We make weather-station instruments and sell them through dealers to solar plants and research sites. Our customers now ask for an automatic two-axis solar tracker that measures direct and diffuse sunlight.

1. Volume is 300 a year. It is a mid-priced product, so cost matters, but not ahead of a sound reading.
2. It bolts to our pillar plate by four M6 screws on a 120 mm square.
3. It follows the sun through at least 300° of azimuth and from the horizon to the zenith.
4. The direct-beam instrument has a full opening angle of at most 5°, taken from the middle of its receiver, and stays within 0.5° of the sun.
5. The diffuse instrument stays level, and no direct sun may reach its receiver at any sun height.
6. Dealers also fit other instruments. The moving bracket must carry 5 kg in all, centred 100 mm ahead of the axis it turns on, at tracking speed.
7. With its standard instruments it returns to its start position at 50° a second.
8. It runs on 12 V DC and draws 3.6 W on average while tracking. It talks to the station over RS485. The instruments' signals go to the station's own logger.
9. It finds the sun by itself after a power cut or a cloudy morning.
10. Everything that turns stays inside a circle 900 mm across.
11. One technician carries it up a ladder: 10 kg at most.
12. It lives outdoors for years: IP65, −30 to 50 °C, full sun, and gusts of 40 m/s without damage.

We are a small instrument shop with bench assembly and calibration. Castings and machined parts come from local suppliers. We will not pay for moulds or dies at this volume, and we have no lifting gear or special assembly machines.

---

## What the sun and the load ask for

The sun moves about 0.25° a minute, so the drives stand still most of the time. Holding matters more than speed.

- **Elevation torque:** 5 kg × 9.81 × 0.1 m = 4.9 N m at the horizon. The bracket's own weight adds an estimated 1.3 N m, making 6.2 N m.
- **Pan bearings:** the load sits 120 mm ahead of the pan axis, which gives 5.9 N m. Over bearings 22 mm apart that is about 270 N each, light work for a 6004.
- **Power:** a motor that holds by current uses 1.5² × 2.8 Ω = 6.3 W. One such motor already breaks the 3.6 W limit.

## Choosing how to follow and shade

| Choice | Taken | Alternative | Why the alternative loses |
|---|---|---|---|
| Axes | Pan and tilt | Polar axis | It must be set to each site's latitude, and the diffuse instrument would need its own levelled support |
| Holding | Self-locking worm | Planetary reducer | It can be driven backwards, so it needs a brake or 6.3 W |
| Shade | Ball on an arm | Disc | It must be set square to the sun on its rod and held there; a ball casts the same shadow however it turns |
| Shade | Ball on an arm | Fixed ring | It hides a whole band of sky and needs resetting through the year |
| Turning cable | Flat loop | Slip ring | 300° does not need endless turning, and contacts wear |

## One drive, used twice

Both axes use a NEMA 14 stepper, a 16:36 belt and a single-start worm on a 60-tooth wheel.

- **Torque:** 0.4/√2 × 0.8 × 2.25 × 0.95 × 60 × 0.285 = 8.3 N m running, against 6.2 N m needed. The peak is 10.3 N m.
- **Locking:** the worm's lead angle is 3.6°, a slope of 0.063. Friction of about 0.145 holds it without current.
- **Resolution:** 1.8° / 135 = 0.013° per full step.
- **Backlash:** a jack screw sets 0.05 mm at a 30 mm radius, which is 0.1°.

The worm runs in two 608 bearings in its own block, so its end play is set on the bench. There is no encoder. Steps are counted from limit switches and trimmed by a sun sensor. A satellite receiver gives the time and place, and so the sun's position, after a power cut.

The pan axis turns 350°, and two posts meet 1.4° beyond either end. Past the zenith, a lug on the tilt bracket meets a screw at about 93°.

## Seeing only the sun

The direct-beam tube has a 10 mm aperture 140 mm ahead of a 5 mm receiver. From the receiver's middle, the full opening is 2 × atan(5/140) = 4.1°. The receiver stays fully lit until the aim is off by atan(2.5/140) less the sun's half-width, about 0.75°. An error of 0.5° is therefore harmless. Seven baffles with 13 mm bores stop stray light.

Each cradle ring has a 1 mm pinhole. A spot a quarter of a millimetre off centre over the 73 mm between rings shows 0.2°.

## Keeping the sun off the diffuse receiver

The pyranometer rides on the pan head, so it stays level as long as the pillar plate is level. The ball rides on the tilt bracket, 231.5 mm ahead of the tilt axis. The 23 mm diffuser lies 48 mm above that axis, so the shadow wanders across it as the sun climbs.

The worst case is the zenith. With the ball 24 mm outboard of the diffuser, the diffuser's far edge lies 42 mm from the shadow's centre. The ball's radius is 49 mm, or 48 mm after the sun's own width. Sliding the cross rod centres the shadow and adds margin.

The price is a wide shade. It hides a cone of 11 to 15° half-angle, while the direct instrument sees 2°. Bright sky near the sun is missed by both, so the diffuse reading needs a calibrated correction.

## Pieces and how they are made

At 300 a year, castings in sand repay their patterns. Nearly everything else comes from bar, plate or sheet.

| Pieces | Material | Process | What it asks of the shape |
|---|---|---|---|
| Pedestal, housing, side cover, shelf | Aluminium A356 | Sand-cast, milled | Draft, and 2 mm of stock on machined faces |
| Pan spindle, tilt shaft | Stainless 303 | Turned | Bearing seats cut in one chucking |
| Worm; wheel | Steel C45; phosphor bronze | Turned, hardened and polished; hobbed | Wheel throated to the worm |
| Cheeks, bracket plate, worm blocks | Aluminium 6061-T6 | Milled | Few set-ups |
| Tube, caps, pyranometer body | Aluminium 6061-T6 | Turned | Threads with O-ring reliefs |
| Motor plates, bottom plate, ledge | Aluminium 5052-H32 | Laser-cut, some folded | Flat patterns |
| Side plate, seat disc | Stainless 304 | Laser-cut | Flat |
| Ball halves, shield | Aluminium 3003-H14 | Spun | Round, thin |
| Cross rod | Stainless spring steel 301 | Cut, threaded | 5 mm rod |
| Sensor base, mask | PA12 | Printed, painted | No tooling |

Motors, belts, pulleys, bearings, seals, switches, thermopiles, windows, driers and connectors are bought.

## Water and cables

Lip seals close the rotating joints. The side cover meets the housing metal to metal, with a 2 mm O-ring in a 1.5 mm groove. A membrane vent evens the pressure.

The supply cable ends on a fused strip in the pedestal. From there a 5 mm cable lies in three flat turns on the bottom plate and rises through the spindle's 10 mm bore. Laid at mid-range with 1.08 m free, it twists at most 175/1.08 = 162° per metre. The two instrument leads hang outside and run to the logger. They must follow the same 350°, but their slack and an anchor on the pillar aren't in the model yet; both must be laid out before release.

## Building and servicing it

1. Build the pan spindle, bearings and wheel as a cartridge, and screw it in through the housing floor.
2. Fit the pan drive and the control board, then the pedestal and its cable loop.
3. Set the pan cams through the open side.
4. Build the tilt shaft, drive and switches on the side cover, and close it as one unit.
5. Add the cheeks, bracket, arm and instruments, and aim them in sunlight.

The supply cable is replaced from below. Work inside the head means taking off the bracket and the side plate, then drawing out the side cover with the tilt unit.

## Check against the brief

| Target | Verdict |
|---|---|
| 300 a year, mid-priced | No moulds or dies needed; not costed, so parts and bench hours must be priced before release |
| Four M6 on 120 mm | Met: 7 mm holes |
| 300° azimuth, horizon to zenith | Met by the axes: 350°, 0 to 90°; the instrument leads' slack is still to be laid out |
| Opening angle of 5° or less | Met: 4.1° |
| Aim within 0.5° | To be tested; sight 0.2° plus backlash 0.1° |
| Level receiver, no direct sun on it | Met on a level pillar plate: 42 mm needed, 48 mm shaded |
| 5 kg at 100 mm | Met by calculation: 6.2 of 8.3 N m |
| Return at 50°/s | To be tested; an estimated third of the torque is left |
| 12 V, 3.6 W mean | 12 V met; the mean is an estimate, to be tested |
| RS485, signals to the logger | Wired: RS485 in the supply cable, two leads to the logger. The board's circuit isn't in the model yet; the link is to be tested |
| Finds the sun by itself | To be tested |
| 900 mm circle | Met: about 800 mm |
| 10 kg | Estimated 7.3 kg, to be weighed |
| IP65, −30 to 50 °C, years outdoors | To be tested |
| 40 m/s gusts | To be tested; at most 7.5 N on the ball puts 7.5 × 153/12.3 = 93 MPa in the cross rod |

Limits and open points:

- At 50° a second the drive will not lift the full 5 kg.
- Below the horizon there is no stop screw. If the limit switch fails, the bracket plate meets the housing within a few degrees. A second stop screw has to be added there.
- A knock of 45 N on the ball puts about 560 MPa in the cross rod. A person leaning on the ball or on the pyranometer will bend the rod or the thin posts. This stays open: you need to tell us what handling they must survive, and rod and posts may have to grow thicker.

design.py (build123d, millimetres) builds the pieces and their assembly, and ends with product, the parts list, where each made piece names the folder of its shop programs. Its other words: bodies: what moves as one, the first standing still; joins: how the copies of a body hold; joints: a tree, each at 0 in the pose drawn; couples: gears, screws, belts and cables; followers: pushed along until they touch; cables: drawn only; order: each copy with the way it comes from, and how far; show: about six seconds of the product at work; stands: false if it is held, hung or bolted down; mounted: what a wall, door or bench holds; slack: loose by nature, but captive; yearly: how many are made in a year; spec: the ratings, loads, sizes and flows of such a product; drives: what moves each axis; tools: tool points with their payload. Part 1 of 4:

FILE: design.py
"""Two-axis sun tracker with a pyrheliometer, a sun sensor and a ball-shaded pyranometer."""
import math
from functools import cache

from build123d import *


# ---------------------------------------------------------------- axes
TILT_X, TILT_Z = 20, 184            # the tilt axis lies ahead of the pan axis
ELEVATION, BASE_TURN = 32, -34
PAN_RANGE = (-119, 231)             # 350 degrees, centred opposite the supply gland
TILT_RANGE = (-ELEVATION, 90 - ELEVATION)

# ---------------------------------------------------------------- shop sizes
PITCH = {2: 0.4, 3: 0.5, 4: 0.7, 5: 0.8, 6: 1}
CLEAR = {2: 2.4, 3: 3.4, 4: 4.5, 5: 5.5, 6: 6.6}
SINK = {2: 4.5, 3: 6.8, 5: 11.3}    # countersinks for ISO 10642
FINE = 1                            # pitch of the fine threads on tubes, caps and sockets
RELIEF_W, RELIEF_DEPTH = 2, 0.8     # behind those threads
DRAFT, STOCK, CAST_R, LEAD_IN = 1, 2, 2, 0.5
SLOPE = math.tan(math.radians(DRAFT))
# Every ball bearing is sealed, has C3 clearance, and is pressed on one ring only.
JOURNAL, WORM_JOURNAL, SEAT = 0.01, 0.006, 0.01     # pressed journals k5 over, a pressed seat K7 under
SLIP, PILOT_PLAY = 0.02, 0.04       # a sliding journal g6 under; a pilot under
DOWEL_SLOT_L, DOWEL_SLOT_W = 4, 3.03        # of two dowels, the second stands in a slot that points to the first
EDGE_BREAK = 0.3                    # on the cut edges that a hand meets
CORD, GROOVE_W, GROOVE_DEPTH = 1.5, 2, 1.15     # O-rings and their grooves
THICK_CORD, THICK_GROOVE_W, THICK_GROOVE_DEPTH = 2, 2.5, 1.5        # those on the rims of housing and sun sensor

# ---------------------------------------------------------------- pedestal
FLANGE, FLANGE_T, FLANGE_R = 156, 9, 25
ANCHOR_SQUARE, ANCHOR_D = 120, 7
STEP_R, STEP_Z = 72, 12
BELL_R, BELL_Z, BELL_ROUND, BELL_WALL = 66, 55, 14, 4.5
BELL_CEILING = 49
GLAND_Z, GLAND_FACE, GLAND_PAD_W, GLAND_PAD_Z, GLAND_M, GLAND_PITCH = 25, 68, 48, 38, 16, 1.5
GLAND_WASHER_D, GLAND_WASHER_T = 23, 1.5
BOTTOM_D, BOTTOM_T, BOTTOM_RECESS, BOTTOM_PCD, BOTTOM_THREAD = 148, 2, 2.2, 139, 7
BOTTOM_GASKET_D, BOTTOM_GASKET_T, BOTTOM_STEP = 130, 2, 1.5     # it lies in a step inside the screws
TERMINAL_X, TERMINAL_Z, TERMINAL_THREAD = -38, 42, 8        # under the bell's ceiling
POLES, POLE_PITCH, TERMINAL_HOLES, TERMINAL_W, TERMINAL_H, FUSE_CARRIER = 5, 8, 24, 17, 10, (7, 24, 12)
BELL_CLIP, EARTH_POINT, EARTH_BOSS_D, EARTH_THREAD = (0, 40), (-17, -40), 10, 7.5
LUG_REACH, LUG_SHEET, LUG_BARREL_D = 15, 0.8, 4     # the earth wire's ring terminal
LOOP_R, LOOP_TURNS = (52, 25), 3    # the harness lies on the bottom plate as a clock spring
PAN_STOP_R, PAN_STOP_ANGLE, PAN_STOP_FLATS, PAN_STOP_TIP = 48, 64, 8, 3     # one post on the head, one on the bell
PAN_STOP_BODY, PAN_STOP_L, PAN_STOP_STUD, PAN_STOP_THREAD = 9, 12.3, 7, 8.5

# ---------------------------------------------------------------- pan spindle and bearings
SHAFT_D, SPINDLE_BORE = 20, 10
SPINDLE_FLANGE_D, SPINDLE_FLANGE_T, SPINDLE_PILOT, SPINDLE_PCD = 46, 6, 4, 31
SCREW_SEAT_D = 42
SPINDLE_RING, NECK_RING, SLEEVE_RING = 17.5, 39.5, 61       # bores of O-rings
SEAL_LAND_D, SPINDLE_L, SPINDLE_THREAD = 25, 92, 10
PAN_BEARING = (20, 27, 42, 12)      # 6004: bore, inner ring, outside, width
PAN_BEARING_Z = (74, 96)
PAN_SEAL = (25, 35, 5)
NECK_D, NECK_T, NECK_FLANGE_T, NECK_PCD, NECK_SCREW_X = 83, 7, 5, 74, 21.2
SLEEVE_PILOT_D, SLEEVE_PILOT = 64, 4.5      # the worm wheel passes the bore that this pilot closes
SLEEVE_D, SLEEVE_L, SLEEVE_LIP_D = 47, 34, 37
CARRIER_D, CARRIER_T, CARRIER_PILOT, CARRIER_LIP_D, CARRIER_PCD, CARRIER_THREAD = 61, 8, 4, 31, 52, 6
RING_GROOVE_Z = 2.1
CARRIER_Z = PAN_BEARING_Z[0] - CARRIER_PILOT - CARRIER_T
SPACER_L, SPACER_COLLAR = PAN_BEARING_Z[1] - PAN_BEARING_Z[0] - PAN_BEARING[3], 2
KEY_W, KEY_H, KEY_L, KEY_DEPTH = 6, 4, 20, 2.5      # DIN 6885-3
KEY_RISE = 5                        # the key's middle above the wheel's

# ---------------------------------------------------------------- worm drive, the same on both axes
MODULE, TEETH, PRESSURE, BACKLASH = 1, 60, 20, 0.05      # as the mesh is set
END_RELIEF = 0.25                   # the hob is a little oversize, which eases the ends of the wheel's teeth
WORM_D, WORM_HALF, WORM_COLLAR_D = 16, 10, 11.8
WORM_LEAD = math.pi * MODULE
HELIX = math.degrees(math.atan(MODULE / WORM_D))
WORM_TIP = WORM_LEAD / 2 - 2.5 * MODULE * math.tan(math.radians(PRESSURE))
WHEEL_D = MODULE * TEETH / math.cos(math.radians(HELIX))
CENTRES = round((WHEEL_D + WORM_D) / 2, 2)
WHEEL_W, WHEEL_RIM_D, THROAT_R, WHEEL_FOOT, WHEEL_FOOT_D = 8, 63.4, WORM_D / 2 - MODULE, 10, 26
WEB_HOLES, WEB_HOLE_D, WEB_PCD = 8, 10, 42
HUB_D, HUB_L, HUB_SET_Z, CAM_SEAT_D, WHEEL_TOP = 31, 8, 11, 29, 21
CAM_SEAT_R = CAM_SEAT_D / 2 - 0.03
KEYWAY_TO = SHAFT_D / 2 + KEY_H - KEY_DEPTH + 0.2
WORM_BEARING = (8, 12.5, 22, 7)     # 608
WORM_SPAN = 21                      # each worm bearing's inner face from the mesh
WORM_END = WORM_SPAN + WORM_BEARING[3]
BLOCK_W, BLOCK_FOOT, BLOCK_END, BLOCK_LIP_D, MOTOR_FACE = 27, 24, 30.5, 19, 40
WINDOW_L, WINDOW_LOW, WINDOW_R = 44, -7, 4
BLOCK_SCREW_X, BLOCK_SCREWS, BLOCK_THREAD = -8, (-20, 14), 10
JACK_Y, JACK_L, JACK_THREAD = -19, 16, 12
THRUST_M, THRUST_L, THRUST_NOSE, THRUST_BORE, THRUST_PIN_D, THRUST_PCD = 24, 10, 4, 10, 2.5, 14.5
CORNER_SQUARE, CORNER_THREAD = 20.6, 6.5        # screws in the block's corners, clear of its bore
MOTOR_W, MOTOR_L, MOTOR_HOLES, MOTOR_PILOT_D, MOTOR_PILOT = 35.2, 52, 26, 22, 2     # NEMA 14
MOTOR_SHAFT_D, MOTOR_SHAFT_L, MOTOR_FLAT, MOTOR_LEAD_X = 5, 24, 2, -11
BELT_PITCH, BELT_TEETH, BELT_WIDTH, BELT_BACK, PITCH_LINE = 2, 63, 10, 0.7, 0.254     # GT2
PULLEY_TEETH, PULLEY_HUBS, PULLEY_L, PULLEY_HUB_L = (16, 36), (13, 18), 20, 7       # on the motor and on the worm
BELT_CENTRES, MOTOR_ASIDE, TENSION_SLOT = 36.44, 8.5, 1     # the tilt motor clears the pan wheel by 2.7, the floor's ribs by 3.8
MOTOR_PLATE_W, MOTOR_PLATE_T = 37, 3.2
MOTOR_AT = (-MOTOR_ASIDE, math.sqrt(BELT_CENTRES ** 2 - MOTOR_ASIDE ** 2))
MOTOR_TURNS = (0, 90)               # the motor lies beside the block: over the pan worm, and under the tilt worm
WORM_TAIL, WORM_FLAT = MOTOR_FACE + MOTOR_SHAFT_L, 3.5
PULLEY_Z, PULLEY_SET_Z = WORM_TAIL - PULLEY_L, WORM_TAIL - PULLEY_HUB_L / 2
PAN_WHEEL_Z, TILT_WHEEL_Y = 118, -43.5
MOUNT_T, MOUNT_SLOT, MOUNT_THREAD = 2.5, 1.5, 7.5
MOUNT_PADS = ((-12, 167), (50, 123), (55, 146))
MOUNT_OUTLINE = ((-19, 133), (34, 133), (43, 116), (57, 116), (62, 140), (62, 154), (48, 159), (-2, 159), (-5, 174), (-19, 174))
MOUNT_PAD_Y = TILT_WHEEL_Y - BLOCK_FOOT - MOUNT_T

# ---------------------------------------------------------------- limit switches
SWITCH_L, SWITCH_H, SWITCH_T, SWITCH_BASE = 19.8, 10.2, 6.4, 2.9    # SS-01GL2
SWITCH_HOLES, LEVER_PIVOT, ROLLER_D, ROLLER_W = (2.25, 11.75), (8.5, 14.5), 4.8, 3.2    # from the roller's line
SWITCH_FREE, SWITCH_OPENS, SWITCH_OVERTRAVEL = 17, 14.5, 1.2        # the roller's top from the holes
SWITCH_PLATE_T, SWITCH_SLOT, SWITCH_SPREAD = 2, 2, 4        # the slots take up the 1 either way by which switches differ
SWITCH_ANGLES = (-45, 96)           # each pair's direction from its wheel's key
CAM_R, LOBE_R, LOBE_TIP = 19.5, 27, 0.5
LOBE_LIFTS = (0.5, 0.8)             # pan, tilt: the tip presses the roller so far past its opening point
CAM_SET_ANGLE, CAM_SET_L = 135, 5   # with its lobe at the switch, a pan cam turns its set screw to the housing's open side
SWITCH_RADII = [LOBE_R + SWITCH_OPENS - lift for lift in LOBE_LIFTS]
LOBES_PAST = (1.7, 2.5)             # degrees beyond a range's end, so that a lobe's flank opens its switch just there
SWITCH_PLATE_OUTLINE = ((-51.5, 21), (-24.5, 21), (-10, 29.5), (10, 29.5), (26, 26), (37, 26), (37, 36), (12, 46), (-22, 46),
                        (-31, 31), (-51.5, 31))
SWITCH_PLATE_CLIP, SWITCH_PLATE_SCREW_Z = (32, 31), -25.5
SWITCH_BRACKET_X, SWITCH_BRACKET_Y, SWITCH_BRACKET_Z, SWITCH_BRACKET_CUT = (-44, -8), (8, 50), 150, 11
SWITCH_POSTS = ((-38, 145), (-24, 145))

# ---------------------------------------------------------------- housing and side cover
FLOOR_Z, CAST_FLOOR_Z, TOP_R, WALL = 77, 74, 63, 3.5
FRONT_FOOT_X, FRONT_KNEE_Z, REAR_FOOT_X, REAR_KNEE = 69, 127, -53, (-55, 150)
KNEE_R, FOOT_R = 25, 4
RIM_Y, BEVEL_Y, SIDE_Y, BEVEL_W, EDGE_R = -67, 70, 81, 18, 4
RIM_W, RIM_LIP, CORD_BEND = 6, 4, 6     # housing and cover meet metal to metal; the O-ring lies in the rim's middle
GASKET_T, GASKET_GAP = 1, 0.8       # soft sheet, 40 Shore A, free and squeezed
COVER_SCREWS = ((-29, 209), (69, 209), (-44, 85), (60, 85))
COVER_SEAT_Y, COVER_RECESS_D, COVER_THREAD = -70, 9, 10
RIB_W, COVER_RIB_W, FLOOR_RIB_Z, FLOOR_IN_Z = 10, 16, 88.5, 81
FLOOR_THREAD, DRIVE_HOLE_D = 8, 5   # blind threads in the floor; room to set the pan mesh
DOWEL_D, DOWEL_L, DOWEL_Z, DOWEL_HOLES = 3, 10, 84, (7.5, 3)      # depth in housing and cover
DOWELS = ((-NECK_SCREW_X, DOWEL_Z), (NECK_SCREW_X, DOWEL_Z))
PLINTH_X, PLINTH_W, PLINTH_Y, PLINTH_Z = CENTRES - BLOCK_SCREW_X, 11, (-28, 41), PAN_WHEEL_Z - BLOCK_FOOT
VENT_Y, VENT_M, VENT_PITCH = 54, 12, 1.5        # in the floor
TILT_BEARING = (20, 23.8, 32, 7)    # 6804
TILT_SEAL = (20, 32, 5)
TILT_BEARING_Y, TILT_BOSS_D, TILT_BOSS_Y, TILT_LIP_D = 67, 41, 65.4, 28
COVER_BOSS_Y = 59.5                 # the cover's boss is longer: the tilt drive's jack screw bears on it
CLIP_GROOVE_D, CLIP_GROOVE_W, CLIP_T = 19, 1.3, 1.2     # DIN 471
SNAP_GROOVE_D, SNAP_W = 33, 2.3     # SB 32, as thick
CLIP_Y = TILT_BEARING_Y + TILT_BEARING[3]
SOCKET_Y, SOCKET_Z, SOCKET_M, SOCKET_SEAT_D, SOCKET_SEAT = 28, 174, 13, 22, 1.6     # SP13 panel socket
SOCKET_BOSS_D, SOCKET_THREAD = 20, 6
STOP_PIN_R, STOP_PIN_ANGLE, STOP_THREAD = 41, 75, 9.3
BOARD_Y, BOARD_T, BOARD_THREAD, BOARD_HOLE_D = 38, 1.6, 8, 24
BOARD_OUTLINE = ((-48, -34), (2, -34), (2, -5), (52, -5), (52, 12), (41, 16), (41, 32), (25, 48), (-25, 48), (-41, 32), (-41, 16),
                 (-48, 12))         # cut away for the pan motor
BOARD_SCREWS = ((47.5, 4), (25, 41), (-28, -19), (-25, 35))     # two screws, then two standoffs that carry cable clips
STANDOFF_L, CLIP_REACH, CLIP_TAB, HARNESS_D = 35, 8, 2, 5
BOARD_PLUGS = {"supply": (-19, -3.25), "pan motor": (27, 0), "pan limits": (-41, -29), "tilt motor": (-12, 43),
               "tilt limits": (2, 43), "sensor": (-43, -1)}
COIL_X, COIL_Z, COIL_R, COIL_TURNS = 22, 219, 17, 2.25      # the tilt unit's coiled lead

# ---------------------------------------------------------------- tilt shaft and bracket (u toward the sun, v up from it)
TILT_SHAFT_HALF, TILT_SHAFT_BORE = 87, 8
TILT_KEY_ANGLE, HUB_PCD, HUB_THREAD = 58, 14, 9.5
HUB_DOWEL_HOLES = (6.5, 4.5)        # depth in shaft and cheek
PLATE_U, PLATE_T, PLATE_W, PLATE_H = 66, 10, 200, 104
FACE_U, PAYLOAD_U = PLATE_U + PLATE_T, 100      # the rated load's centre lies ahead of the plate
PLATE_SCREW_Y, PLATE_SCREW_V, RECESS_D, RECESS = 93, (-43, 0, 43), 9.5, 5.2
PLATE_M6 = ((0, 0), (0, -28), (0, 28), (-45, 0), (45, 0), (-33, -33), (33, -33), (-33, 33), (33, 33))
PLATE_M5 = ((-93, -32), (93, -32), (-93, 32), (93, 32))
PLATE_POCKETS, PLATE_POCKET_H, PLATE_POCKET = ((7, 26), (52, 80)), 92, 6
CHEEK_T, CHEEK_PAD_T, CHEEK_PAD_U, CHEEK_KNEE_U = 10, 16, 46, 56
TAIL_U, TAIL_END, TAIL_W, TAIL_R = -24, -101, 48, 19
CHEEK_HUB_D, CHEEK_DISH, CHEEK_THREAD, HUB_RECESS_D = 32, 2, 14, 6
CHEEK_SOCKET, CHEEK_SOCKET_D = 3, SHAFT_D + 0.15     # it only leads the cheek onto the dowels, which locate it
CHEEK_HOLES_U, CHEEK_POCKET_U, CHEEK_POCKET = (20, -31, -45, -75), (-95, -38), 5
SLOT_R, SLOT_FROM, SLOT_ARC = 29, 22, 80
STOP_RING_D, STOP_RING_T, STOP_LUG_R, STOP_LUG = 70, 7, 44, (-24, -44)

# ---------------------------------------------------------------- shading arm
ROD_BLOCK_T, ROD_BLOCK_Y, ROD_BLOCK_V = 8, (-100, -81, -47), (-9, 23, 52)
ROD_D, ROD_Y, ROD_V, ROD_SOCKET, ROD_TIP_U, CROSS_U = 10, (-54, -90), 31, 2, 240, 231.5
ROD_ROOT_U, ROD_THREAD = FACE_U + ROD_BLOCK_T - ROD_SOCKET, 11
CROSS_D, CROSS_L, CROSS_END_Y, CROSS_THREAD = 5, 162, -37, 22
BALL_R, BALL_T, BALL_Y, BALL_STRAIGHT, BELT_W = 49, 0.8, -243, 4, 12
BALL_FLAT_D, BALL_BOSS_D, BALL_BOSS_L, BALL_BOSS_T = 18, 10, 8, 5
BALL_POLE = BALL_STRAIGHT / 2 + math.sqrt((BALL_R - BALL_T) ** 2 - (BALL_FLAT_D / 2) ** 2)

# ---------------------------------------------------------------- instrument shelf and pyrheliometer
SHELF_V, SHELF_T, SHELF_LIP = 54, 4, 11
SHELF_U, SHELF_Y, SHELF_ARM_Y = (24, 119), (-25, 146), 104
SHELF_FLANGE_Y, SHELF_FLANGE_V, GUSSET_Y, GUSSET_V = (-19, 100), 6, 76, 19
SHELF_SCREWS = ((0, 28, 6), (93, 32, 5))
TUBE_Y, TUBE_V, TUBE_D, TUBE_BORE, TUBE_U = 126, 79, 40, 35, (-10, 148)
CAP_M, CAP_SPIGOT, FRONT_CAP_D, FRONT_CAP_L, REAR_CAP_D, REAR_CAP_L, REAR_NECK_L = 36, 7, 41, 16, 42, 12, 4
CAP_RING, TUBE_MOUTH_D = 34, CAP_M - 2 * RELIEF_DEPTH + 2 * GROOVE_DEPTH    # an O-ring lies in each cap's relief
APERTURE_D, STOP_T, WINDOW_D, WINDOW_T = 10, 2, 25, 2       # 4 degrees of opening
BEZEL_T, BEZEL_BORE, BEZEL_PCD, BEZEL_TURN, BEZEL_THREAD = 2.5, 19, 33, 22, 6
BAFFLES, BAFFLE_L, BAFFLE_D, BAFFLE_BORE = 7, 16.4, 34.8, 13
SINK_L, SINK_GAP = 24.5, 0.5        # the heat sink stands clear of the rear cap
PILE_U = TUBE_U[0] + CAP_SPIGOT + SINK_GAP + SINK_L
WAVE_L = TUBE_U[1] - CAP_SPIGOT - PILE_U - BAFFLES * BAFFLE_L       # the wave spring as fitted
PILE_D, PILE_T, WIRE_HOLE, SINK_ROOM, SINK_PORT_D = 20, 2, 8, 14, 8
BREATH_D, BREATH_PCD = 2.5, 24.5    # holes through which the drier reaches the optics
BUSH_D, BUSH_BORE, BUSH_NOSE = 10.5, 5.5, 4
DRIER_D, DRIER_L = 30, 14
PLUG_U, PLUG_M, SADDLE_L, SADDLE_W, SADDLE_DROP = 4, 12, 22, 20, 29     # GX12 socket
CRADLE_U, CRADLE_W, CRADLE_T, CRADLE_SCREWS_U = (27, 114), 38, 4, (52, 90)
AIM_SCREWS_U = (42, 100)            # they push against the cradle's screws to aim the tube in elevation
AIM_SLOT = 3                        # the cradle swings about its front screw, 3 degrees to either side
CRADLE_WASHER = (4.3, 12, 1.6)      # DIN 7349
RING_D, RING_T, RING_SCREW = 49, 6, 15
PINHOLE_D, PINHOLE_R = 1, 22.3      # the sight: on aim, the front ring's spot of sun is centred on the rear ring's hole
RING_SET_ANGLE = 200
RING_U = (CRADLE_U[0] + 1, CRADLE_U[1] - 1 - RING_T)
RING_RISE = TUBE_V - SHELF_V - CRADLE_T

# ---------------------------------------------------------------- sun sensor
SENSOR_Y, SENSOR_V, SENSOR_U, SENSOR_TOP_U = 5, 80, (110, 128), 178
SENSOR_D, SENSOR_BORE, SENSOR_BACK = 57, 47, 4
HOOD_D, HOOD_WALL, HOOD_FLANGE_T, HOOD_COLLAR_D, HOOD_COLLAR_L = 48, 2, 4, 53, 8
HOOD_WASHER = (2.7, 6, 0.5)         # ISO 7089
FILTER_D, FILTER_T, HOOD_EYE = 42, 2, 20        # the window fills the hood's face
EAR_R, EAR_D, EAR_ANGLES = 31, 7, (90, 210, 330)
FOOT_T, FOOT_W, FOOT_U, HOOK_Y, HOOK_L, HOOK_WINDOW = 1.5, 58, 80, (11, 25), 13, (5, 7)
LUG_U, LUG_W, LUG_T, LUG_SCREW_U, LUG_SCREW_Y = 90, 42, 4, 97, 11
LIMITER_D, LIMITER_HEAD_D, LIMITER_HEAD = 6.5, 8.5, 1   # steel sleeves take the screws' force off the lug
SENSOR_GLAND_V, SENSOR_GLAND_M = 11, 10
EYE_D, EYE_Z, EYE_SCREW = 45, 11, 17                # the sensor's board
MASK_D, MASK_L, MASK_WALL, MASK_HOLE = 21, 30, 1.5, 8
SENSOR_DROP = SENSOR_V - SHELF_V - FOOT_T

# ---------------------------------------------------------------- side plate and pyranometer
SIDE_X, SIDE_W, SIDE_PLATE_Y, SIDE_Z, SIDE_T, SIDE_R = 8, 106, (-231, -67), 62, 2.5, 9
LEDGE_W, LEDGE_T, LEDGE_R, LEDGE_Y, LEDGE_SCREW_Y = SIDE_W, 3.2, 4, (-112, -63, -42), -49
SIDE_SCREWS = ((SIDE_X - 41, -85), (SIDE_X + 41, -85), (SIDE_X, -98))
POST_D, POST_Y, POST_SPAN, POST_THREAD, POST_TAP, POST_BELOW = 7, -212, 72, 20, 8, 10
POSTS = ((SIDE_X - POST_SPAN / 2, POST_Y), (SIDE_X + POST_SPAN / 2, POST_Y))
SEAT_D, SEAT_Y, SEAT_Z, SEAT_T = 132, -219, 165, 2
SEAT_BORE = 56
POST_L = SEAT_Z - SEAT_T - SIDE_Z + POST_BELOW
PYRA_BASE_D, PYRA_BASE_T, PYRA_BASE_EDGE, PYRA_GAP, PYRA_PCD = 122, 5, 1, 3.1, 100
FEET_ANGLES, HOLD_ANGLES, HOLD_RECESS = (265, 25, 145), (175, 355), 2
SPRING_WIRE, SPRING_D, SPRING_COILS, SPRING_FREE, SPRING_L = 1.2, 8.4, 3, 12, 9     # 49 N each
LEVEL_R, LEVEL_ANGLE, LEVEL_D, LEVEL_SEAT = 45, 222, 14, 4
BODY_D, BODY_L, BODY_ROOM_D, BODY_ROOM, BODY_PCD, BODY_THREAD = 72, 51, 58, 36, 65, 7
BODY_PORT_Z, BODY_PORT_M, BODY_PORT_PITCH, PORT_FACE, PORT_SEAT_D = 16, 12, 1.5, 34.5, 20
LEAD_ANGLE, DRIER_ANGLE = 85, 325
WELL_Z, WELL_HOLE_D, WELL_HOLE_PCD = 40, 5, 33      # the well under the cap is open to the drier's room
DETECTOR_D, DETECTOR_SPIGOT_D, DETECTOR_GAP = 24, 14, 2     # the thermopile lies just under the diffuser
SHIELD_D, SHIELD_T, SHIELD_FLAT_D, SHIELD_DROP, SHIELD_RIM = 152, 1, 68, 10, 4
SIGHT_R, SIGHT_D = 48, 12
DIFFUSER_D, DIFFUSER_T, DIFFUSER_EYE = 61, 5, 23
OPAL_PROUD = 1.5                    # rain runs off, and the diffuser's edge takes in the low sky
DIFFUSER_M, DIFFUSER_SPIGOT, DIFFUSER_BORE, OPAL_T, OPAL_LIP = 48, 9, 41, 3, 1
DIFFUSER_RING, BODY_MOUTH_D = 46, DIFFUSER_M - 2 * RELIEF_DEPTH + 2 * GROOVE_DEPTH      # an O-ring seals the cap

# ---------------------------------------------------------------- plugs and leads
THUMB_L, PLUG_L, TUBE_SOCKET_L, LEAD_D, SIGNAL_D = 16, 58, 7, 6, 5
PORT_WASHER_D, GLAND_GAP = 17, 0.8 * GLAND_WASHER_T     # M12 washers of the same rubber, and both as squeezed

UP, DOWN = (Align.CENTER, Align.CENTER, Align.MIN), (Align.CENTER, Align.CENTER, Align.MAX)


# ================================================================ helpers
def at(origin, z=(0, 0, 1), x=None):
    """A place whose z points the given way."""
    return Location(Plane(origin=origin, x_dir=x, z_dir=z))


def polar(r, angle):
    return r * math.cos(math.radians(angle)), r * math.sin(math.radians(angle))


def circle_of(pcd, count, start=0):
    return [polar(pcd / 2, start + 360 * k / count) for k in range(count)]


def square_of(side):
    return [(i * side / 2, j * side / 2) for i, j in ((1, 1), (-1, 1), (-1, -1), (1, -1))]


def across(y):
    """The plane at y, in which a point is (x, z)."""
    return Plane.XZ.offset(-y)


def outline(points, plane=Plane.XY):
    """A closed sketch. (x, y, c) is a corner with a chamfer, (x, y, 0, r) one with a radius."""
    with BuildSketch() as sketch:
        with BuildLine():
            Polyline([p[:2] for p in points], close=True)
        make_face()
        for p in points:
            corner = sketch.vertices().sort_by_distance((p[0], p[1], 0))[0]
            if len(p) == 3:
                chamfer(corner, p[2])
            elif len(p) == 4:
                fillet(corner, p[3])
    face = sketch.face()
    return plane * (face if face.normal_at().Z > 0 else -face)


def half_section(*points):
    """(radius, z) corners of a turned piece."""
    return outline(points, Plane.XZ)


def belt_line(big, big_r, small, small_r):
    """Two circles and the tangents between them, as one face."""
    way = Vector(small) - Vector(big)
    middle, spread = math.degrees(math.atan2(way.Y, way.X)), math.degrees(math.acos((big_r - small_r) / way.length))
    rim = lambda centre, r, angle: Vector(centre) + Vector(polar(r, middle + angle))
    with BuildSketch() as sketch:
        with BuildLine():
            ThreePointArc(*[rim(small, small_r, angle) for angle in (-spread, 0, spread)])
            Line(rim(small, small_r, spread), rim(big, big_r, spread))
            ThreePointArc(*[rim(big, big_r, angle) for angle in (spread, 180, -spread)])
            Line(rim(big, big_r, -spread), rim(small, small_r, -spread))
        make_face()
    return sketch.face()


def hexagon(flats, z=0):
    with BuildSketch(Plane.XY.offset(z)) as sketch:
        RegularPolygon(flats / 2, 6, major_radius=False)
    return sketch.sketch


def ring_groove(r, bore, z):
    """The corners of an O-ring's groove, upward along a pilot of radius r that enters the bore."""
    floor = bore / 2 - GROOVE_DEPTH
    return (r, z - GROOVE_W / 2), (floor, z - GROOVE_W / 2), (floor, z + GROOVE_W / 2), (r, z + GROOVE_W / 2)


def hole(d, depth):
    Cylinder(d / 2, depth, align=DOWN, mode=Mode.SUBTRACT)


def tapped(m, depth):
    """A blind thread, with its tap drill two pitches deeper."""
    hole(m, depth)
    hole(m - PITCH[m], depth + 2 * PITCH[m])


def countersunk(m, depth):
    hole(CLEAR[m], depth)
    Cone(0, SINK[m] / 2, SINK[m] / 2, align=DOWN, mode=Mode.SUBTRACT)


def lead_in(d, size=LEAD_IN):
    Cone(d / 2 - size, d / 2 + size, 2 * size, align=DOWN, mode=Mode.SUBTRACT)


def dowel_slot(first, second, plane=Plane.XY):
    """The slot for the second dowel of a pair: its flanks stop the turn about the first, and their distance is left free."""
    with BuildSketch(plane) as slot:
        with Locations(second):
            SlotOverall(DOWEL_SLOT_L, DOWEL_SLOT_W, rotation=math.degrees(math.atan2(second[1] - first[1], second[0] - first[0])))
    return slot.sketch


# ================================================================ pedestal and pan bearing
HEAD_STOP = polar(PAN_STOP_R, PAN_STOP_ANGLE)
BELL_STOP = polar(PAN_STOP_R, PAN_STOP_ANGLE + sum(PAN_RANGE) / 2 + 180 - BASE_TURN)    # they meet 1.4 degrees past either end
TERMINAL_SCREWS = [(TERMINAL_X + side * TERMINAL_HOLES / 2, 0) for side in (1, -1)]
BELL_BOSSES, BELL_BOSS_D = [*TERMINAL_SCREWS, BELL_CLIP], 8
SPINDLE_PAD_D, STOP_PAD_D = SPINDLE_FLANGE_D + 4, 12


@cache
def pedestal_skin():
    top_r = BELL_R - (BELL_Z - STEP_Z) * 1.5 * SLOPE
    with BuildPart() as skin:
        with BuildSketch(Plane.XY.offset(-STOCK)):
            RectangleRounded(FLANGE, FLANGE, FLANGE_R)
        extrude(amount=FLANGE_T + STOCK, taper=2 * DRAFT)
        fillet(skin.edges().group_by(Axis.Z)[-1], CAST_R)
        revolve(half_section((0, 0), (STEP_R + 3.4, 0), (STEP_R + 3.4, FLANGE_T), (STEP_R + 2, FLANGE_T, 0, CAST_R),
                             (STEP_R, STEP_Z, 0, CAST_R), (BELL_R, STEP_Z, 0, CAST_R), (top_r, BELL_Z, 0, BELL_ROUND),
                             (SPINDLE_PAD_D / 2 + 1, BELL_Z), (SPINDLE_PAD_D / 2, BELL_Z + STOCK), (0, BELL_Z + STOCK)), Axis.Z)
        with BuildSketch(Plane.XY.offset(FLANGE_T - 1)):    # pad for the supply gland
            with Locations((0, -GLAND_FACE + 9)):
                RectangleRounded(GLAND_PAD_W, 22, 6)
        pad = extrude(amount=GLAND_PAD_Z - FLANGE_T + 1, taper=DRAFT, mode=Mode.PRIVATE)
        add(pad.fillet(CAST_R, pad.edges().group_by(Axis.Z)[-1]))
        fillet(skin.edges(Select.NEW).filter_by(lambda e: e.center().Z > STEP_Z + 2 * CAST_R), CAST_R)
        with Locations((*BELL_STOP, BELL_Z + STOCK)):
            Cone(STOP_PAD_D / 2 + 0.2, STOP_PAD_D / 2, 2 * STOCK, align=DOWN)
    return skin.part


@cache
def pedestal_core():
    inner, boss_z = BELL_R - BELL_WALL, BELL_CEILING - STOCK
    with BuildPart() as core:
        revolve(half_section((0, -STOCK), (inner, -STOCK),
                             (inner - BELL_Z * 1.5 * SLOPE, BELL_Z - BELL_WALL, 0, BELL_ROUND - BELL_WALL),
                             (SPINDLE_PAD_D / 2 + 3, BELL_Z - BELL_WALL, 0, CAST_R), (SPINDLE_PAD_D / 2 - 2, boss_z, 0, CAST_R),
                             (0, boss_z)), Axis.Z)
        bosses = [(point, BELL_BOSS_D) for point in BELL_BOSSES] + [(EARTH_POINT, EARTH_BOSS_D), (BELL_STOP, STOP_PAD_D - 1)]
        for (x, y), d in bosses:
            with Locations((x, y, TERMINAL_Z - STOCK)):
                Cone(d / 2, d / 2 + 0.5, BELL_Z - TERMINAL_Z, align=UP, mode=Mode.SUBTRACT)
            fillet(core.edges(Select.NEW), CAST_R)
    return core.part


SPINDLE_SCREWS, BOTTOM_SCREWS = circle_of(SPINDLE_PCD, 4, 45), circle_of(BOTTOM_PCD, 8, 22.5)


def make_pedestal():
    with BuildPart() as pedestal:
        add(pedestal_skin())
        add(pedestal_core(), mode=Mode.SUBTRACT)
        split(bisect_by=Plane.XY, keep=Keep.TOP)
        with Locations((0, 0, BELL_Z)):
            Cylinder(BELL_R, STOCK, align=UP, mode=Mode.SUBTRACT)
            with Locations(BELL_STOP):
                tapped(5, PAN_STOP_THREAD)
            hole(SHAFT_D, BELL_Z)
            lead_in(SHAFT_D)
            with Locations(*SPINDLE_SCREWS):
                hole(CLEAR[4], BELL_Z)
        with BuildSketch(Plane.XY.offset(BELL_Z)):          # an O-ring keeps the crevice under the steel spindle dry
            Circle((NECK_RING + CORD + GROOVE_W) / 2)
            Circle((NECK_RING + CORD - GROOVE_W) / 2, mode=Mode.SUBTRACT)
        extrude(amount=-GROOVE_DEPTH, mode=Mode.SUBTRACT)
        with Locations((0, 0, BELL_CEILING)):
            hole(SCREW_SEAT_D, 2 * STOCK)
        Cylinder(BOTTOM_D / 2 + 0.5, BOTTOM_RECESS, align=UP, mode=Mode.SUBTRACT)
        Cylinder(BOTTOM_GASKET_D / 2 + 0.5, BOTTOM_RECESS + BOTTOM_STEP, align=UP, mode=Mode.SUBTRACT)
        with Locations(*[at((x, y, TERMINAL_Z), (0, 0, -1)) for x, y in BELL_BOSSES]):
            Cylinder(BELL_BOSS_D / 2 + 1, STOCK, align=UP, mode=Mode.SUBTRACT)
            tapped(3, TERMINAL_THREAD)
        with Locations(at((*EARTH_POINT, TERMINAL_Z), (0, 0, -1))):     # faced, and kept free of paint
            Cylinder(EARTH_BOSS_D / 2 + 1, STOCK, align=UP, mode=Mode.SUBTRACT)
            tapped(4, EARTH_THREAD)
        with Locations(*[at((x, y, BOTTOM_RECESS), (0, 0, -1)) for x, y in BOTTOM_SCREWS]):
            tapped(3, BOTTOM_THREAD)
        with Locations(*[(x, y, FLANGE_T) for x, y in square_of(ANCHOR_SQUARE)]):
            hole(ANCHOR_D, FLANGE_T)
        with Locations(at((0, -GLAND_FACE, GLAND_Z), (0, -1, 0))):
            hole(GLAND_M, 12)
            Cylinder(GLAND_WASHER_D / 2 + 0.5, 3, align=UP, mode=Mode.SUBTRACT)
    return pedestal.part


def make_bottom_plate():
    """Its outer face lies on z = 0."""
    with BuildPart() as plate:
        Cylinder(BOTTOM_D / 2, BOTTOM_T, align=UP)
        with Locations(*[at((x, y, 0), (0, 0, -1)) for x, y in BOTTOM_SCREWS]):
            countersunk(3, BOTTOM_T)
    return plate.part


def ring_gasket(outside, bore, thickness):
    with BuildPart() as gasket:
        with BuildSketch():
            Circle(outside / 2)
            Circle(bore / 2, mode=Mode.SUBTRACT)
        extrude(amount=thickness)
    return gasket.part


def make_bottom_gasket():
    return ring_gasket(BOTTOM_GASKET_D, 2 * (BELL_R - BELL_WALL), BOTTOM_GASKET_T)


def make_gland_washer():
    return ring_gasket(GLAND_WASHER_D, GLAND_M, GLAND_WASHER_T)


def make_pan_stop():
    """A hexagon post with a stud below z = 0; the thin tip leaves the head its whole turn."""
    r, tip, relief = PAN_STOP_FLATS / 2, PAN_STOP_TIP / 2, 2.5 - 0.7 * PITCH[5]
    with BuildPart() as stop:
        revolve(half_section((0, -PAN_STOP_STUD), (2.5, -PAN_STOP_STUD, LEAD_IN), (2.5, -1.5), (relief, -1.5), (relief, 0),
                             (r + 1, 0), (r + 1, PAN_STOP_BODY - 2), (tip, PAN_STOP_BODY, 0, 0.5), (tip, PAN_STOP_L, 0.3),
                             (0, PAN_STOP_L)), Axis.Z)
        extrude(hexagon(PAN_STOP_FLATS), PAN_STOP_L, both=True, mode=Mode.INTERSECT)
    return stop.part


def keyseat(place):
    """The seat of a parallel key in a shaft; the place's z points out of the shaft."""
    with BuildSketch(Plane(place).offset(SHAFT_D / 2 - KEY_DEPTH)) as seat:
        SlotOverall(KEY_L, KEY_W)
    return seat.sketch


SPINDLE_KEY_Z, SPINDLE_HOLE_TURN = PAN_WHEEL_Z + KEY_RISE - BELL_Z, 45 + BASE_TURN


def make_pan_spindle():
    """Bearings and wheel slide on; the locknut clamps them against the shoulder."""
    journal, pilot = (SHAFT_D - SLIP) / 2, (SHAFT_D - PILOT_PLAY) / 2
    flange, land, shoulder = SPINDLE_FLANGE_D / 2, SEAL_LAND_D / 2, PAN_BEARING_Z[0] - BELL_Z
    with BuildPart() as spindle:
        revolve(half_section((SPINDLE_BORE / 2, -SPINDLE_PILOT, LEAD_IN), (pilot, -SPINDLE_PILOT, LEAD_IN),
                             *ring_groove(pilot, SHAFT_D, -RING_GROOVE_Z), (pilot, 0), (flange, 0, 0.3),
                             (flange, SPINDLE_FLANGE_T, 0.3), (land, SPINDLE_FLANGE_T), (land, shoulder, LEAD_IN),
                             (journal, shoulder), (journal, SPINDLE_L, 0.8), (SPINDLE_BORE / 2, SPINDLE_L, LEAD_IN)), Axis.Z)
        extrude(keyseat(at((0, 0, SPINDLE_KEY_Z), (1, 0, 0), (0, 0, 1))), KEY_H, mode=Mode.SUBTRACT)
        with Locations(*[(x, y, SPINDLE_FLANGE_T) for x, y in circle_of(SPINDLE_PCD, 4, SPINDLE_HOLE_TURN)]):
            hole(4, SPINDLE_FLANGE_T)
    return spindle.part


NECK_SCREW_Y = math.sqrt(NECK_PCD ** 2 / 4 - NECK_SCREW_X ** 2)     # the screws go into the floor's two ribs
NECK_SCREWS = [(i * NECK_SCREW_X, j * NECK_SCREW_Y) for i in (1, -1) for j in (1, -1)]
CARRIER_SCREWS = circle_of(CARRIER_PCD, 4)


def make_bearing_sleeve():
    bore, pilot = (PAN_BEARING[2] - SEAT) / 2, (SLEEVE_PILOT_D - PILOT_PLAY) / 2
    stop = PAN_BEARING_Z[1] + PAN_BEARING[3] - FLOOR_Z
    with BuildPart() as sleeve:
        revolve(half_section((bore, -NECK_T, LEAD_IN), (CARRIER_D / 2, -NECK_T, 0.3), (CARRIER_D / 2, -NECK_FLANGE_T),
                             (NECK_D / 2, -NECK_FLANGE_T, LEAD_IN), (NECK_D / 2, 0, 0.3), (pilot, 0),
                             *ring_groove(pilot, SLEEVE_PILOT_D, RING_GROOVE_Z), (pilot, SLEEVE_PILOT, LEAD_IN),
                             (SLEEVE_D / 2, SLEEVE_PILOT), (SLEEVE_D / 2, SLEEVE_L, 1), (SLEEVE_LIP_D / 2, SLEEVE_L),
                             (SLEEVE_LIP_D / 2, stop), (bore, stop)), Axis.Z)
        with Locations(*NECK_SCREWS):
            hole(CLEAR[4], NECK_FLANGE_T)
        with Locations(*[at((x, y, -NECK_T), (0, 0, -1)) for x, y in CARRIER_SCREWS]):
            tapped(3, CARRIER_THREAD)
    return sleeve.part


def make_seal_carrier():
    r, seat, pilot = CARRIER_D / 2, PAN_SEAL[1] / 2, (PAN_BEARING[2] - SEAT - PILOT_PLAY) / 2
    lip, top = CARRIER_LIP_D / 2, CARRIER_T + CARRIER_PILOT
    with BuildPart() as carrier:
        revolve(half_section((seat, 0, LEAD_IN), (r, 0, LEAD_IN), (r, CARRIER_T, LEAD_IN), (pilot, CARRIER_T),
                             *ring_groove(pilot, PAN_BEARING[2], CARRIER_T + RING_GROOVE_Z), (pilot, top, 0.3),
                             (SLEEVE_LIP_D / 2, top),
                             (SLEEVE_LIP_D / 2, top - 1), (lip, top - 1), (lip, PAN_SEAL[2]), (seat, PAN_SEAL[2])), Axis.Z)
        with Locations(*[at((x, y, 0), (0, 0, -1)) for x, y in CARRIER_SCREWS]):
            countersunk(3, CARRIER_T)
    return carrier.part


def make_inner_spacer():
    """Its collar centres it in the outer spacer until the spindle is in."""
    bore, r, collar = SHAFT_D / 2 + 0.1, SEAL_LAND_D / 2, SLEEVE_LIP_D / 2 - 0.3
    low, high = (SPACER_L - SPACER_COLLAR) / 2, (SPACER_L + SPACER_COLLAR) / 2
    with BuildPart() as spacer:
        revolve(half_section((bore, 0), (r, 0, 0.3), (r, low), (collar, low, 0.3), (collar, high, 0.3), (r, high),
                             (r, SPACER_L, 0.3), (bore, SPACER_L)), Axis.Z)
    return spacer.part


def make_outer_spacer():
    bore, r = SLEEVE_LIP_D / 2, PAN_BEARING[2] / 2 - 0.1
    with BuildPart() as spacer:
        revolve(half_section((bore, 0), (r, 0, 0.3), (r, SPACER_L, 0.3), (bore, SPACER_L)), Axis.Z)
    return spacer.part


# ================================================================ worm drive
def throat(z):
    """Profile shift of the wheel's teeth at z from its middle plane, where they wrap round the worm."""
    return (WORM_D / 2 - math.sqrt(WORM_D ** 2 / 4 - z ** 2)) / MODULE


def tooth_gap(z):
    """The section at z of the gap that lies on +x."""
    play, pitch_r, involute = BACKLASH + END_RELIEF * (2 * z / WHEEL_W) ** 2, WHEEL_D / 2, lambda a: math.tan(a) - a
    alpha, root = math.radians(PRESSURE), CENTRES - math.sqrt((WORM_D / 2 + 1.3 * MODULE) ** 2 - z ** 2)
    at_pitch = (WORM_LEAD / 2 + play - 2 * throat(z) * MODULE * math.tan(alpha)) / WHEEL_D
    half = lambda r: math.degrees(at_pitch - involute(alpha) + involute(math.acos(pitch_r * math.cos(alpha) / r)))
    twist, rim = math.degrees(math.asin(2 * z / WORM_D)) / TEETH, WHEEL_RIM_D / 2 + 0.1
    flanks = [[polar(r, twist + side * half(r)) for r in (root, (root + rim) / 2, rim)] for side in (-1, 1)]
    with BuildSketch() as gap:
        with BuildLine():
            ThreePointArc(flanks[0])
            Line(flanks[0][-1], flanks[1][-1])
            ThreePointArc(flanks[1][::-1])
            Line(flanks[1][0], flanks[0][0])
        make_face()
    return Pos(0, 0, z) * gap.face()


@cache
def wheel_blank():
    bore, rim, seat = SHAFT_D / 2, WHEEL_RIM_D / 2, CAM_SEAT_R
    with BuildPart() as blank:
        revolve(half_section((bore, -WHEEL_FOOT, 0.3), (WHEEL_FOOT_D / 2, -WHEEL_FOOT, 0.3), (WHEEL_FOOT_D / 2, -WHEEL_W / 2),
                             (rim, -WHEEL_W / 2), (rim, WHEEL_W / 2), (HUB_D / 2, WHEEL_W / 2), (HUB_D / 2, HUB_L, 0.3),
                             (seat, HUB_L), (seat, WHEEL_TOP, LEAD_IN), (bore, WHEEL_TOP, 0.3)), Axis.Z)
        Torus(CENTRES, THROAT_R, mode=Mode.SUBTRACT)
    return blank.part


# Each axis has a low and a high switch, on either face of their plate; a cam's lobe points just past its end of the range.
SWITCH_WAYS = [[middle + side * SWITCH_SPREAD for side in (-1, 1)] for middle in SWITCH_ANGLES]
LOBES = [[angle + end + side * past for angle, end, side in zip(angles, ends, (-1, 1))]
         for angles, ends, past in zip(SWITCH_WAYS, (PAN_RANGE, TILT_RANGE), LOBES_PAST)]


def make_worm_wheel():
    """Its rim and teeth are hollowed to the worm, so that the two touch along a line."""
    with BuildPart() as gap:
        loft([tooth_gap(k * (WHEEL_W / 4 + 0.05)) for k in range(-2, 3)])
    with BuildPart() as wheel:
        add(wheel_blank())
        with PolarLocations(0, TEETH, 180 / TEETH):
            add(gap.part, mode=Mode.SUBTRACT)
        with Locations(*[(x, y, WHEEL_W / 2) for x, y in circle_of(WEB_PCD, WEB_HOLES)]):
            hole(WEB_HOLE_D, WHEEL_W)
        Box(KEYWAY_TO, KEY_W, 2 * WHEEL_TOP, align=(Align.MIN, Align.CENTER, Align.CENTER), mode=Mode.SUBTRACT)
        with Locations(at((0, CAM_SEAT_D / 2, HUB_SET_Z), (0, 1, 0))):
            hole(4, CAM_SEAT_D / 2)
    return wheel.part


@cache
def worm_blank(grinding=0):
    journal, tail = (WORM_BEARING[0] + WORM_JOURNAL) / 2 + grinding, (WORM_BEARING[0] - SLIP) / 2 + grinding
    collar, tip = WORM_COLLAR_D / 2, WORM_D / 2 + MODULE
    with BuildPart() as blank:
        revolve(half_section((0, -WORM_END), (journal, -WORM_END, LEAD_IN), (journal, -WORM_SPAN), (collar, -WORM_SPAN),
                             (collar, -WORM_HALF), (tip, -WORM_HALF, 1.5), (tip, WORM_HALF, 1.5), (collar, WORM_HALF),
                             (collar, WORM_SPAN), (journal, WORM_SPAN), (journal, WORM_END), (tail, WORM_END + 1),
                             (tail, WORM_TAIL, LEAD_IN), (0, WORM_TAIL)), Axis.Z)
    return blank.part


def make_worm():
    root, depth, turns = WORM_D / 2 - 1.25 * MODULE, 2.5 * MODULE, 4
    flank = WORM_TIP / 2 + depth * math.tan(math.radians(PRESSURE))
    gap = half_section((root, -WORM_TIP / 2), (root + depth, -flank), (root + depth, flank), (root, WORM_TIP / 2))
    groove = Solid.sweep(gap, Wire([Edge.make_helix(WORM_LEAD, WORM_LEAD, root)]), is_frenet=True)
    with BuildPart() as worm:
        add(worm_blank())
        for k in range(-turns, turns):
            add(Pos(0, 0, k * WORM_LEAD) * groove, mode=Mode.SUBTRACT)
        with Locations((-WORM_FLAT, 0, WORM_TAIL)):     # flat for the pulley's set screw
            Box(2, WORM_BEARING[0], PULLEY_HUB_L, align=(Align.MAX, Align.CENTER, Align.MAX), mode=Mode.SUBTRACT)
    return worm.part


CORNER_SCREWS = square_of(CORNER_SQUARE)
THRUST_THREAD = MOTOR_FACE - WORM_END - THRUST_NOSE + 1.5

def make_worm_block():
    """z runs along the worm to the pulley, x toward the wheel's axis, y along that axis. Its bore holds the mesh's grease."""
    half = BLOCK_W / 2
    with BuildPart() as block:
        extrude(outline([(-half, -BLOCK_FOOT), (half, -BLOCK_FOOT), (half, half), (-half, half)], Plane.XY.offset(-BLOCK_END)),
                BLOCK_END + MOTOR_FACE)
        with Locations((0, 0, MOTOR_FACE)):
            hole(THRUST_M, THRUST_THREAD)
            hole(THRUST_M - FINE, THRUST_THREAD + 2 * FINE)
            hole(WORM_BEARING[2], MOTOR_FACE + WORM_END)
            hole(BLOCK_LIP_D, MOTOR_FACE + BLOCK_END)
            with Locations(*CORNER_SCREWS):
                tapped(3, CORNER_THREAD)
        with BuildSketch(Plane.YZ):             # window for the wheel and its cams
            with Locations((WINDOW_LOW, 0)):
                RectangleRounded(BLOCK_W, WINDOW_L, WINDOW_R, align=(Align.MIN, Align.CENTER))
        extrude(amount=half, mode=Mode.SUBTRACT)
        with Locations(*[at((BLOCK_SCREW_X, -BLOCK_FOOT, z), (0, -1, 0)) for z in BLOCK_SCREWS]):
            tapped(4, BLOCK_THREAD)
        with Locations(*[at((side * CORNER_SQUARE / 2, half, SWITCH_PLATE_SCREW_Z), (0, 1, 0)) for side in (1, -1)]):
            tapped(3, CORNER_THREAD - 1.5)
        with Locations(at((-half, JACK_Y, 0), (-1, 0, 0))):     # the jack screw sets the depth of the mesh
            hole(4, BLOCK_W)
            hole(CLEAR[4], BLOCK_W - JACK_THREAD)
    return block.part


THRUST_PINS = circle_of(THRUST_PCD, 2)


def make_thrust_ring():
    """It is screwed onto the bearing's outer ring with a pin key until the worm has no end play, and stays by threadlocker."""
    nose, lip, r = WORM_BEARING[2] / 2 - 0.1, BLOCK_LIP_D / 2, THRUST_M / 2
    with BuildPart() as ring:
        revolve(half_section((lip, 0), (nose, 0, 0.3), (nose, THRUST_NOSE), (r, THRUST_NOSE, 0.6), (r, THRUST_L, 0.6),
                             (THRUST_BORE / 2, THRUST_L), (THRUST_BORE / 2, THRUST_NOSE + 2), (lip, THRUST_NOSE + 2)), Axis.Z)
        with Locations(*[(x, y, THRUST_L) for x, y in THRUST_PINS]):
            hole(THRUST_PIN_D, THRUST_L)
    return ring.part


def make_motor_plate():
    """The motor slides away from the worm in its slots to tension the belt."""
    with BuildPart() as plate:
        with BuildSketch() as flat:
            with Locations((0, -BLOCK_W / 2)):
                RectangleRounded(BLOCK_W, MOTOR_AT[1], 2, align=(Align.CENTER, Align.MIN))
            with Locations(MOTOR_AT):
                add(outline([(x, y, 3) for x, y in square_of(MOTOR_PLATE_W)]))
                SlotCenterToCenter(TENSION_SLOT, MOTOR_PILOT_D + 0.5, rotation=90, mode=Mode.SUBTRACT)
                with Locations(*square_of(MOTOR_HOLES)):
                    SlotCenterToCenter(TENSION_SLOT, CLEAR[3], rotation=90, mode=Mode.SUBTRACT)
            Circle(BLOCK_LIP_D / 2, mode=Mode.SUBTRACT)
        extrude(flat.sketch, MOTOR_PLATE_T)
        with Locations(*[(x, y, MOTOR_PLATE_T) for x, y in CORNER_SCREWS]):
            countersunk(3, MOTOR_PLATE_T)
    return plate.part


CAM_SET = Rot(0, 0, CAM_SET_ANGLE) * at((CAM_R, 0, SWITCH_T / 2), (1, 0, 0))


def make_trip_cam():
    """It is turned on the wheel's hub to set the switching point; the axis meets its stop before the roller can pass the tip."""
    with BuildPart() as cam:
        with BuildSketch():
            add(belt_line((0, 0), CAM_R, (LOBE_R - LOBE_TIP, 0), LOBE_TIP))
            Circle(CAM_SEAT_D / 2, mode=Mode.SUBTRACT)
        extrude(amount=SWITCH_T)
        with Locations(CAM_SET):
            hole(3, CAM_R / 2)
    return cam.part


def switch_place(radius, angle, side):
    """In a wheel's frame, on the middle of its plate; the switch lies below (-1) or above (1), its roller toward the axis."""
    return Rot(0, 0, angle) * at((radius, 0, 0), (0, 0, side), (-1, 0, 0)) * Pos(0, 0, SWITCH_PLATE_T / 2)


def switch_slots(k):
    """The four slots of one axis' switches, in its wheel's frame."""
    with BuildSketch() as slots:
        for angle, side in zip(SWITCH_WAYS[k], (-1, 1)):
            with Locations(*[Rot(0, 0, angle) * Pos(SWITCH_RADII[k], side * s) for s in SWITCH_HOLES]):
                SlotCenterToCenter(SWITCH_SLOT, CLEAR[2])
    return slots.sketch


def make_switch_plate():
    """It lies on the tilt drive's block, in the wheel's frame."""
    with BuildPart() as plate:
        with BuildSketch():
            add(outline([(x, y, 0, 2) for x, y in SWITCH_PLATE_OUTLINE]))
            add(switch_slots(1), mode=Mode.SUBTRACT)
            with Locations(SWITCH_PLATE_CLIP, *[(side * CORNER_SQUARE / 2 - CENTRES, -SWITCH_PLATE_SCREW_Z) for side in (1, -1)]):
                Circle(CLEAR[3] / 2, mode=Mode.SUBTRACT)
        extrude(amount=SWITCH_PLATE_T)
    return plate.part


SWITCH_DECK_Z = PAN_WHEEL_Z + BLOCK_W / 2


def make_switch_bracket():
    """An angle on two posts of the housing; it carries the pan switches."""
    (left, right), (front, back), t, cut = SWITCH_BRACKET_X, SWITCH_BRACKET_Y, SWITCH_PLATE_T, SWITCH_BRACKET_CUT
    angle = [(front, SWITCH_DECK_Z), (back, SWITCH_DECK_Z, 0, 2 * t), (back, SWITCH_BRACKET_Z), (back - t, SWITCH_BRACKET_Z),
             (back - t, SWITCH_DECK_Z + t, 0, t), (front, SWITCH_DECK_Z + t)]
    with BuildPart() as bracket:
        extrude(outline(angle, Plane.YZ.offset(left)), right - left)
        with BuildSketch(Plane.XY.offset(SWITCH_DECK_Z)):
            add(outline([(left + cut, front), (right, front), (right, front + right - left - cut)]))     # room for the cams
            add(switch_slots(0), rotation=180)
        extrude(amount=t, mode=Mode.SUBTRACT)
        with Locations(*[at((x, back, z), (0, 1, 0)) for x, z in SWITCH_POSTS]):
            hole(CLEAR[3], t)
    return bracket.part


MOUNT_BLOCK_HOLES = [(TILT_X - z, TILT_Z - CENTRES + BLOCK_SCREW_X) for z in BLOCK_SCREWS]


def make_drive_mount():
    with BuildPart() as mount:
        with BuildSketch():
            add(outline([(x, z, 0, 4) for x, z in MOUNT_OUTLINE]))
            with Locations(*MOUNT_PADS):        # it slides in these while the jack screw sets the mesh
                SlotCenterToCenter(MOUNT_SLOT, CLEAR[4], rotation=90, mode=Mode.SUBTRACT)
            with Locations(*MOUNT_BLOCK_HOLES):
                Circle(CLEAR[4] / 2, mode=Mode.SUBTRACT)
        extrude(amount=MOUNT_T)
    return mount.part


# ================================================================ housing
REAR_REACH = math.hypot(TILT_X - REAR_KNEE[0], TILT_Z - REAR_KNEE[1])
REAR_LEAN = 90 - math.degrees(math.atan2(TILT_Z - REAR_KNEE[1], TILT_X - REAR_KNEE[0]) + math.asin(TOP_R / REAR_REACH))
REAR_WAY = Vector(-math.cos(math.radians(REAR_LEAN)), 0, math.sin(math.radians(REAR_LEAN)))
SOCKET_WAY = (REAR_WAY + (0, SLOPE, 0)).normalized()        # square to the drafted wall
SOCKET_AT = Vector(REAR_KNEE[0] + (SOCKET_Z - REAR_KNEE[1]) * math.tan(math.radians(REAR_LEAN)), SOCKET_Y,
                   SOCKET_Z) - REAR_WAY * SOCKET_Y * SLOPE - SOCKET_WAY * SOCKET_SEAT
RIM_INSET = RIM_Y * SLOPE


def side_view(y, inset, floor, foot_r=FOOT_R):
    """The head seen along the tilt axis: round top, sloping back, tapered foot. Drawn in by inset, with its floor at a height."""
    front, lean = TILT_X + TOP_R, math.radians(REAR_LEAN)
    corners = [(REAR_FOOT_X, FLOOR_Z), (FRONT_FOOT_X, FLOOR_Z), (front, FRONT_KNEE_Z),
               (front, REAR_KNEE[1] + (front - REAR_KNEE[0]) / math.tan(lean)), REAR_KNEE]
    sides = []
    for k, (a, b) in enumerate(zip(corners, corners[1:] + corners[:1])):
        way = (Vector(b) - Vector(a)).normalized()
        sides.append((Vector(a) + Vector(-way.Y, way.X) * (inset if k else floor - FLOOR_Z), way))
    meet = lambda p, u, q, v: p + u * ((q - p).cross(v).Z / u.cross(v).Z)
    points = [meet(*sides[k - 1], *sides[k]) for k in range(len(sides))]
    return outline([(p.X, p.Y, 0, r) for p, r in zip(points, (foot_r, foot_r, KNEE_R, TOP_R - inset, KNEE_R))], across(y))


def crown(y0, sign, inset, floor):
    """The room under a bevelled side, reaching back to y0."""
    rise = (SIDE_Y - BEVEL_Y) / BEVEL_W
    start = BEVEL_Y - WALL * math.hypot(1, rise)
    edge, wide = (SIDE_Y - WALL - start) / rise, -2
    rows = ((y0, wide), (sign * (start + wide * rise), wide), (sign * (SIDE_Y - WALL), edge))
    with BuildPart() as room:
        loft([side_view(y, inset + d, floor + d) for y, d in rows], ruled=True)
    return room.part


def is_corner(sketch, vertex):
    first, second = [e.tangent_at(Vector(vertex)) for e in sketch.edges() if e.distance_to(vertex) < 1e-5]
    return abs(first.dot(second)) < 0.9


def rim_room(y, rib=RIB_W, wall=WALL, corner=3):
    """The opening of the housing, between the ribs that take the cover's screws and dowels."""
    with BuildSketch() as room:
        add(Plane.XZ.to_local_coords(side_view(0, RIM_INSET + wall, max(FLOOR_IN_Z, FLOOR_Z + wall))))
        for x, z in COVER_SCREWS[:2]:
            with Locations(Pos(x, z) * Rot(0, 0, math.degrees(math.atan2(z - TILT_Z, x - TILT_X))) * Pos(rib / 2, 0)):
                SlotCenterToCenter(rib, rib, mode=Mode.SUBTRACT)
        for x, z in COVER_SCREWS[2:]:
            with Locations((x + math.copysign(rib, x), z - rib)):
                RectangleRounded(3 * rib, 3 * rib, 0.45 * rib, mode=Mode.SUBTRACT)
        with Locations(*[(x, FLOOR_RIB_Z - RIB_W) for x, _ in DOWELS]):
            RectangleRounded(RIB_W, 2 * RIB_W, 2, mode=Mode.SUBTRACT)
        fillet([v for v in room.vertices() if is_corner(room, v)], corner)
    return across(y) * room.face()


def rim_mouth():
    """What the lip inside the housing's rim leaves open."""
    rows = ((RIM_Y - 2 * STOCK, RIM_W), (RIM_Y + RIM_LIP, RIM_W), (RIM_Y + RIM_LIP + RIM_W, 1), (SIDE_Y, 1))
    with BuildPart() as mouth:
        loft([side_view(y, RIM_INSET + d, FLOOR_Z + d) for y, d in rows], ruled=True)
    return mouth.part


def cord_line(y, aside=0):
    """The face whose edge is the middle of the cover's O-ring, or lies aside of it."""
    inset = RIM_W / 2 + aside
    return side_view(y, RIM_INSET + inset, FLOOR_Z + inset, CORD_BEND - aside)


def boss(x, y, z, d, length, way):
    """Leaves room in a core for a drafted boss whose free end lies at y; it grows along way (1 or -1 in y)."""
    with Locations(at((x, y, z), (0, way, 0))):
        Cone(d / 2, d / 2 + 2 * SLOPE * length, length, align=UP, mode=Mode.SUBTRACT)


TILT_SEAT_D = {-1: TILT_BEARING[2], 1: TILT_BEARING[2] - SEAT}      # the near bearing slides in, the far one is pressed
BOSS_END = {-1: COVER_BOSS_Y, 1: TILT_BOSS_Y}


def tilt_seat(side):
    """Bore for a tilt bearing, its snap ring and its seal, from outside."""
    with Locations(at((TILT_X, side * SIDE_Y, TILT_Z), (0, side, 0))):
        hole(TILT_SEAT_D[side], SIDE_Y - TILT_BEARING_Y)
        hole(TILT_LIP_D, SIDE_Y - BOSS_END[side] + 1)
        lead_in(TILT_BEARING[2])
        with Locations((0, 0, CLIP_Y + CLIP_GROOVE_W - SIDE_Y)):
            hole(SNAP_GROOVE_D, CLIP_GROOVE_W)


def crown_edges(core):
    return core.edges().filter_by(lambda e: all(abs(abs(e.position_at(t).Y) - SIDE_Y + WALL) < 0.01 for t in (0, 0.5, 1)))
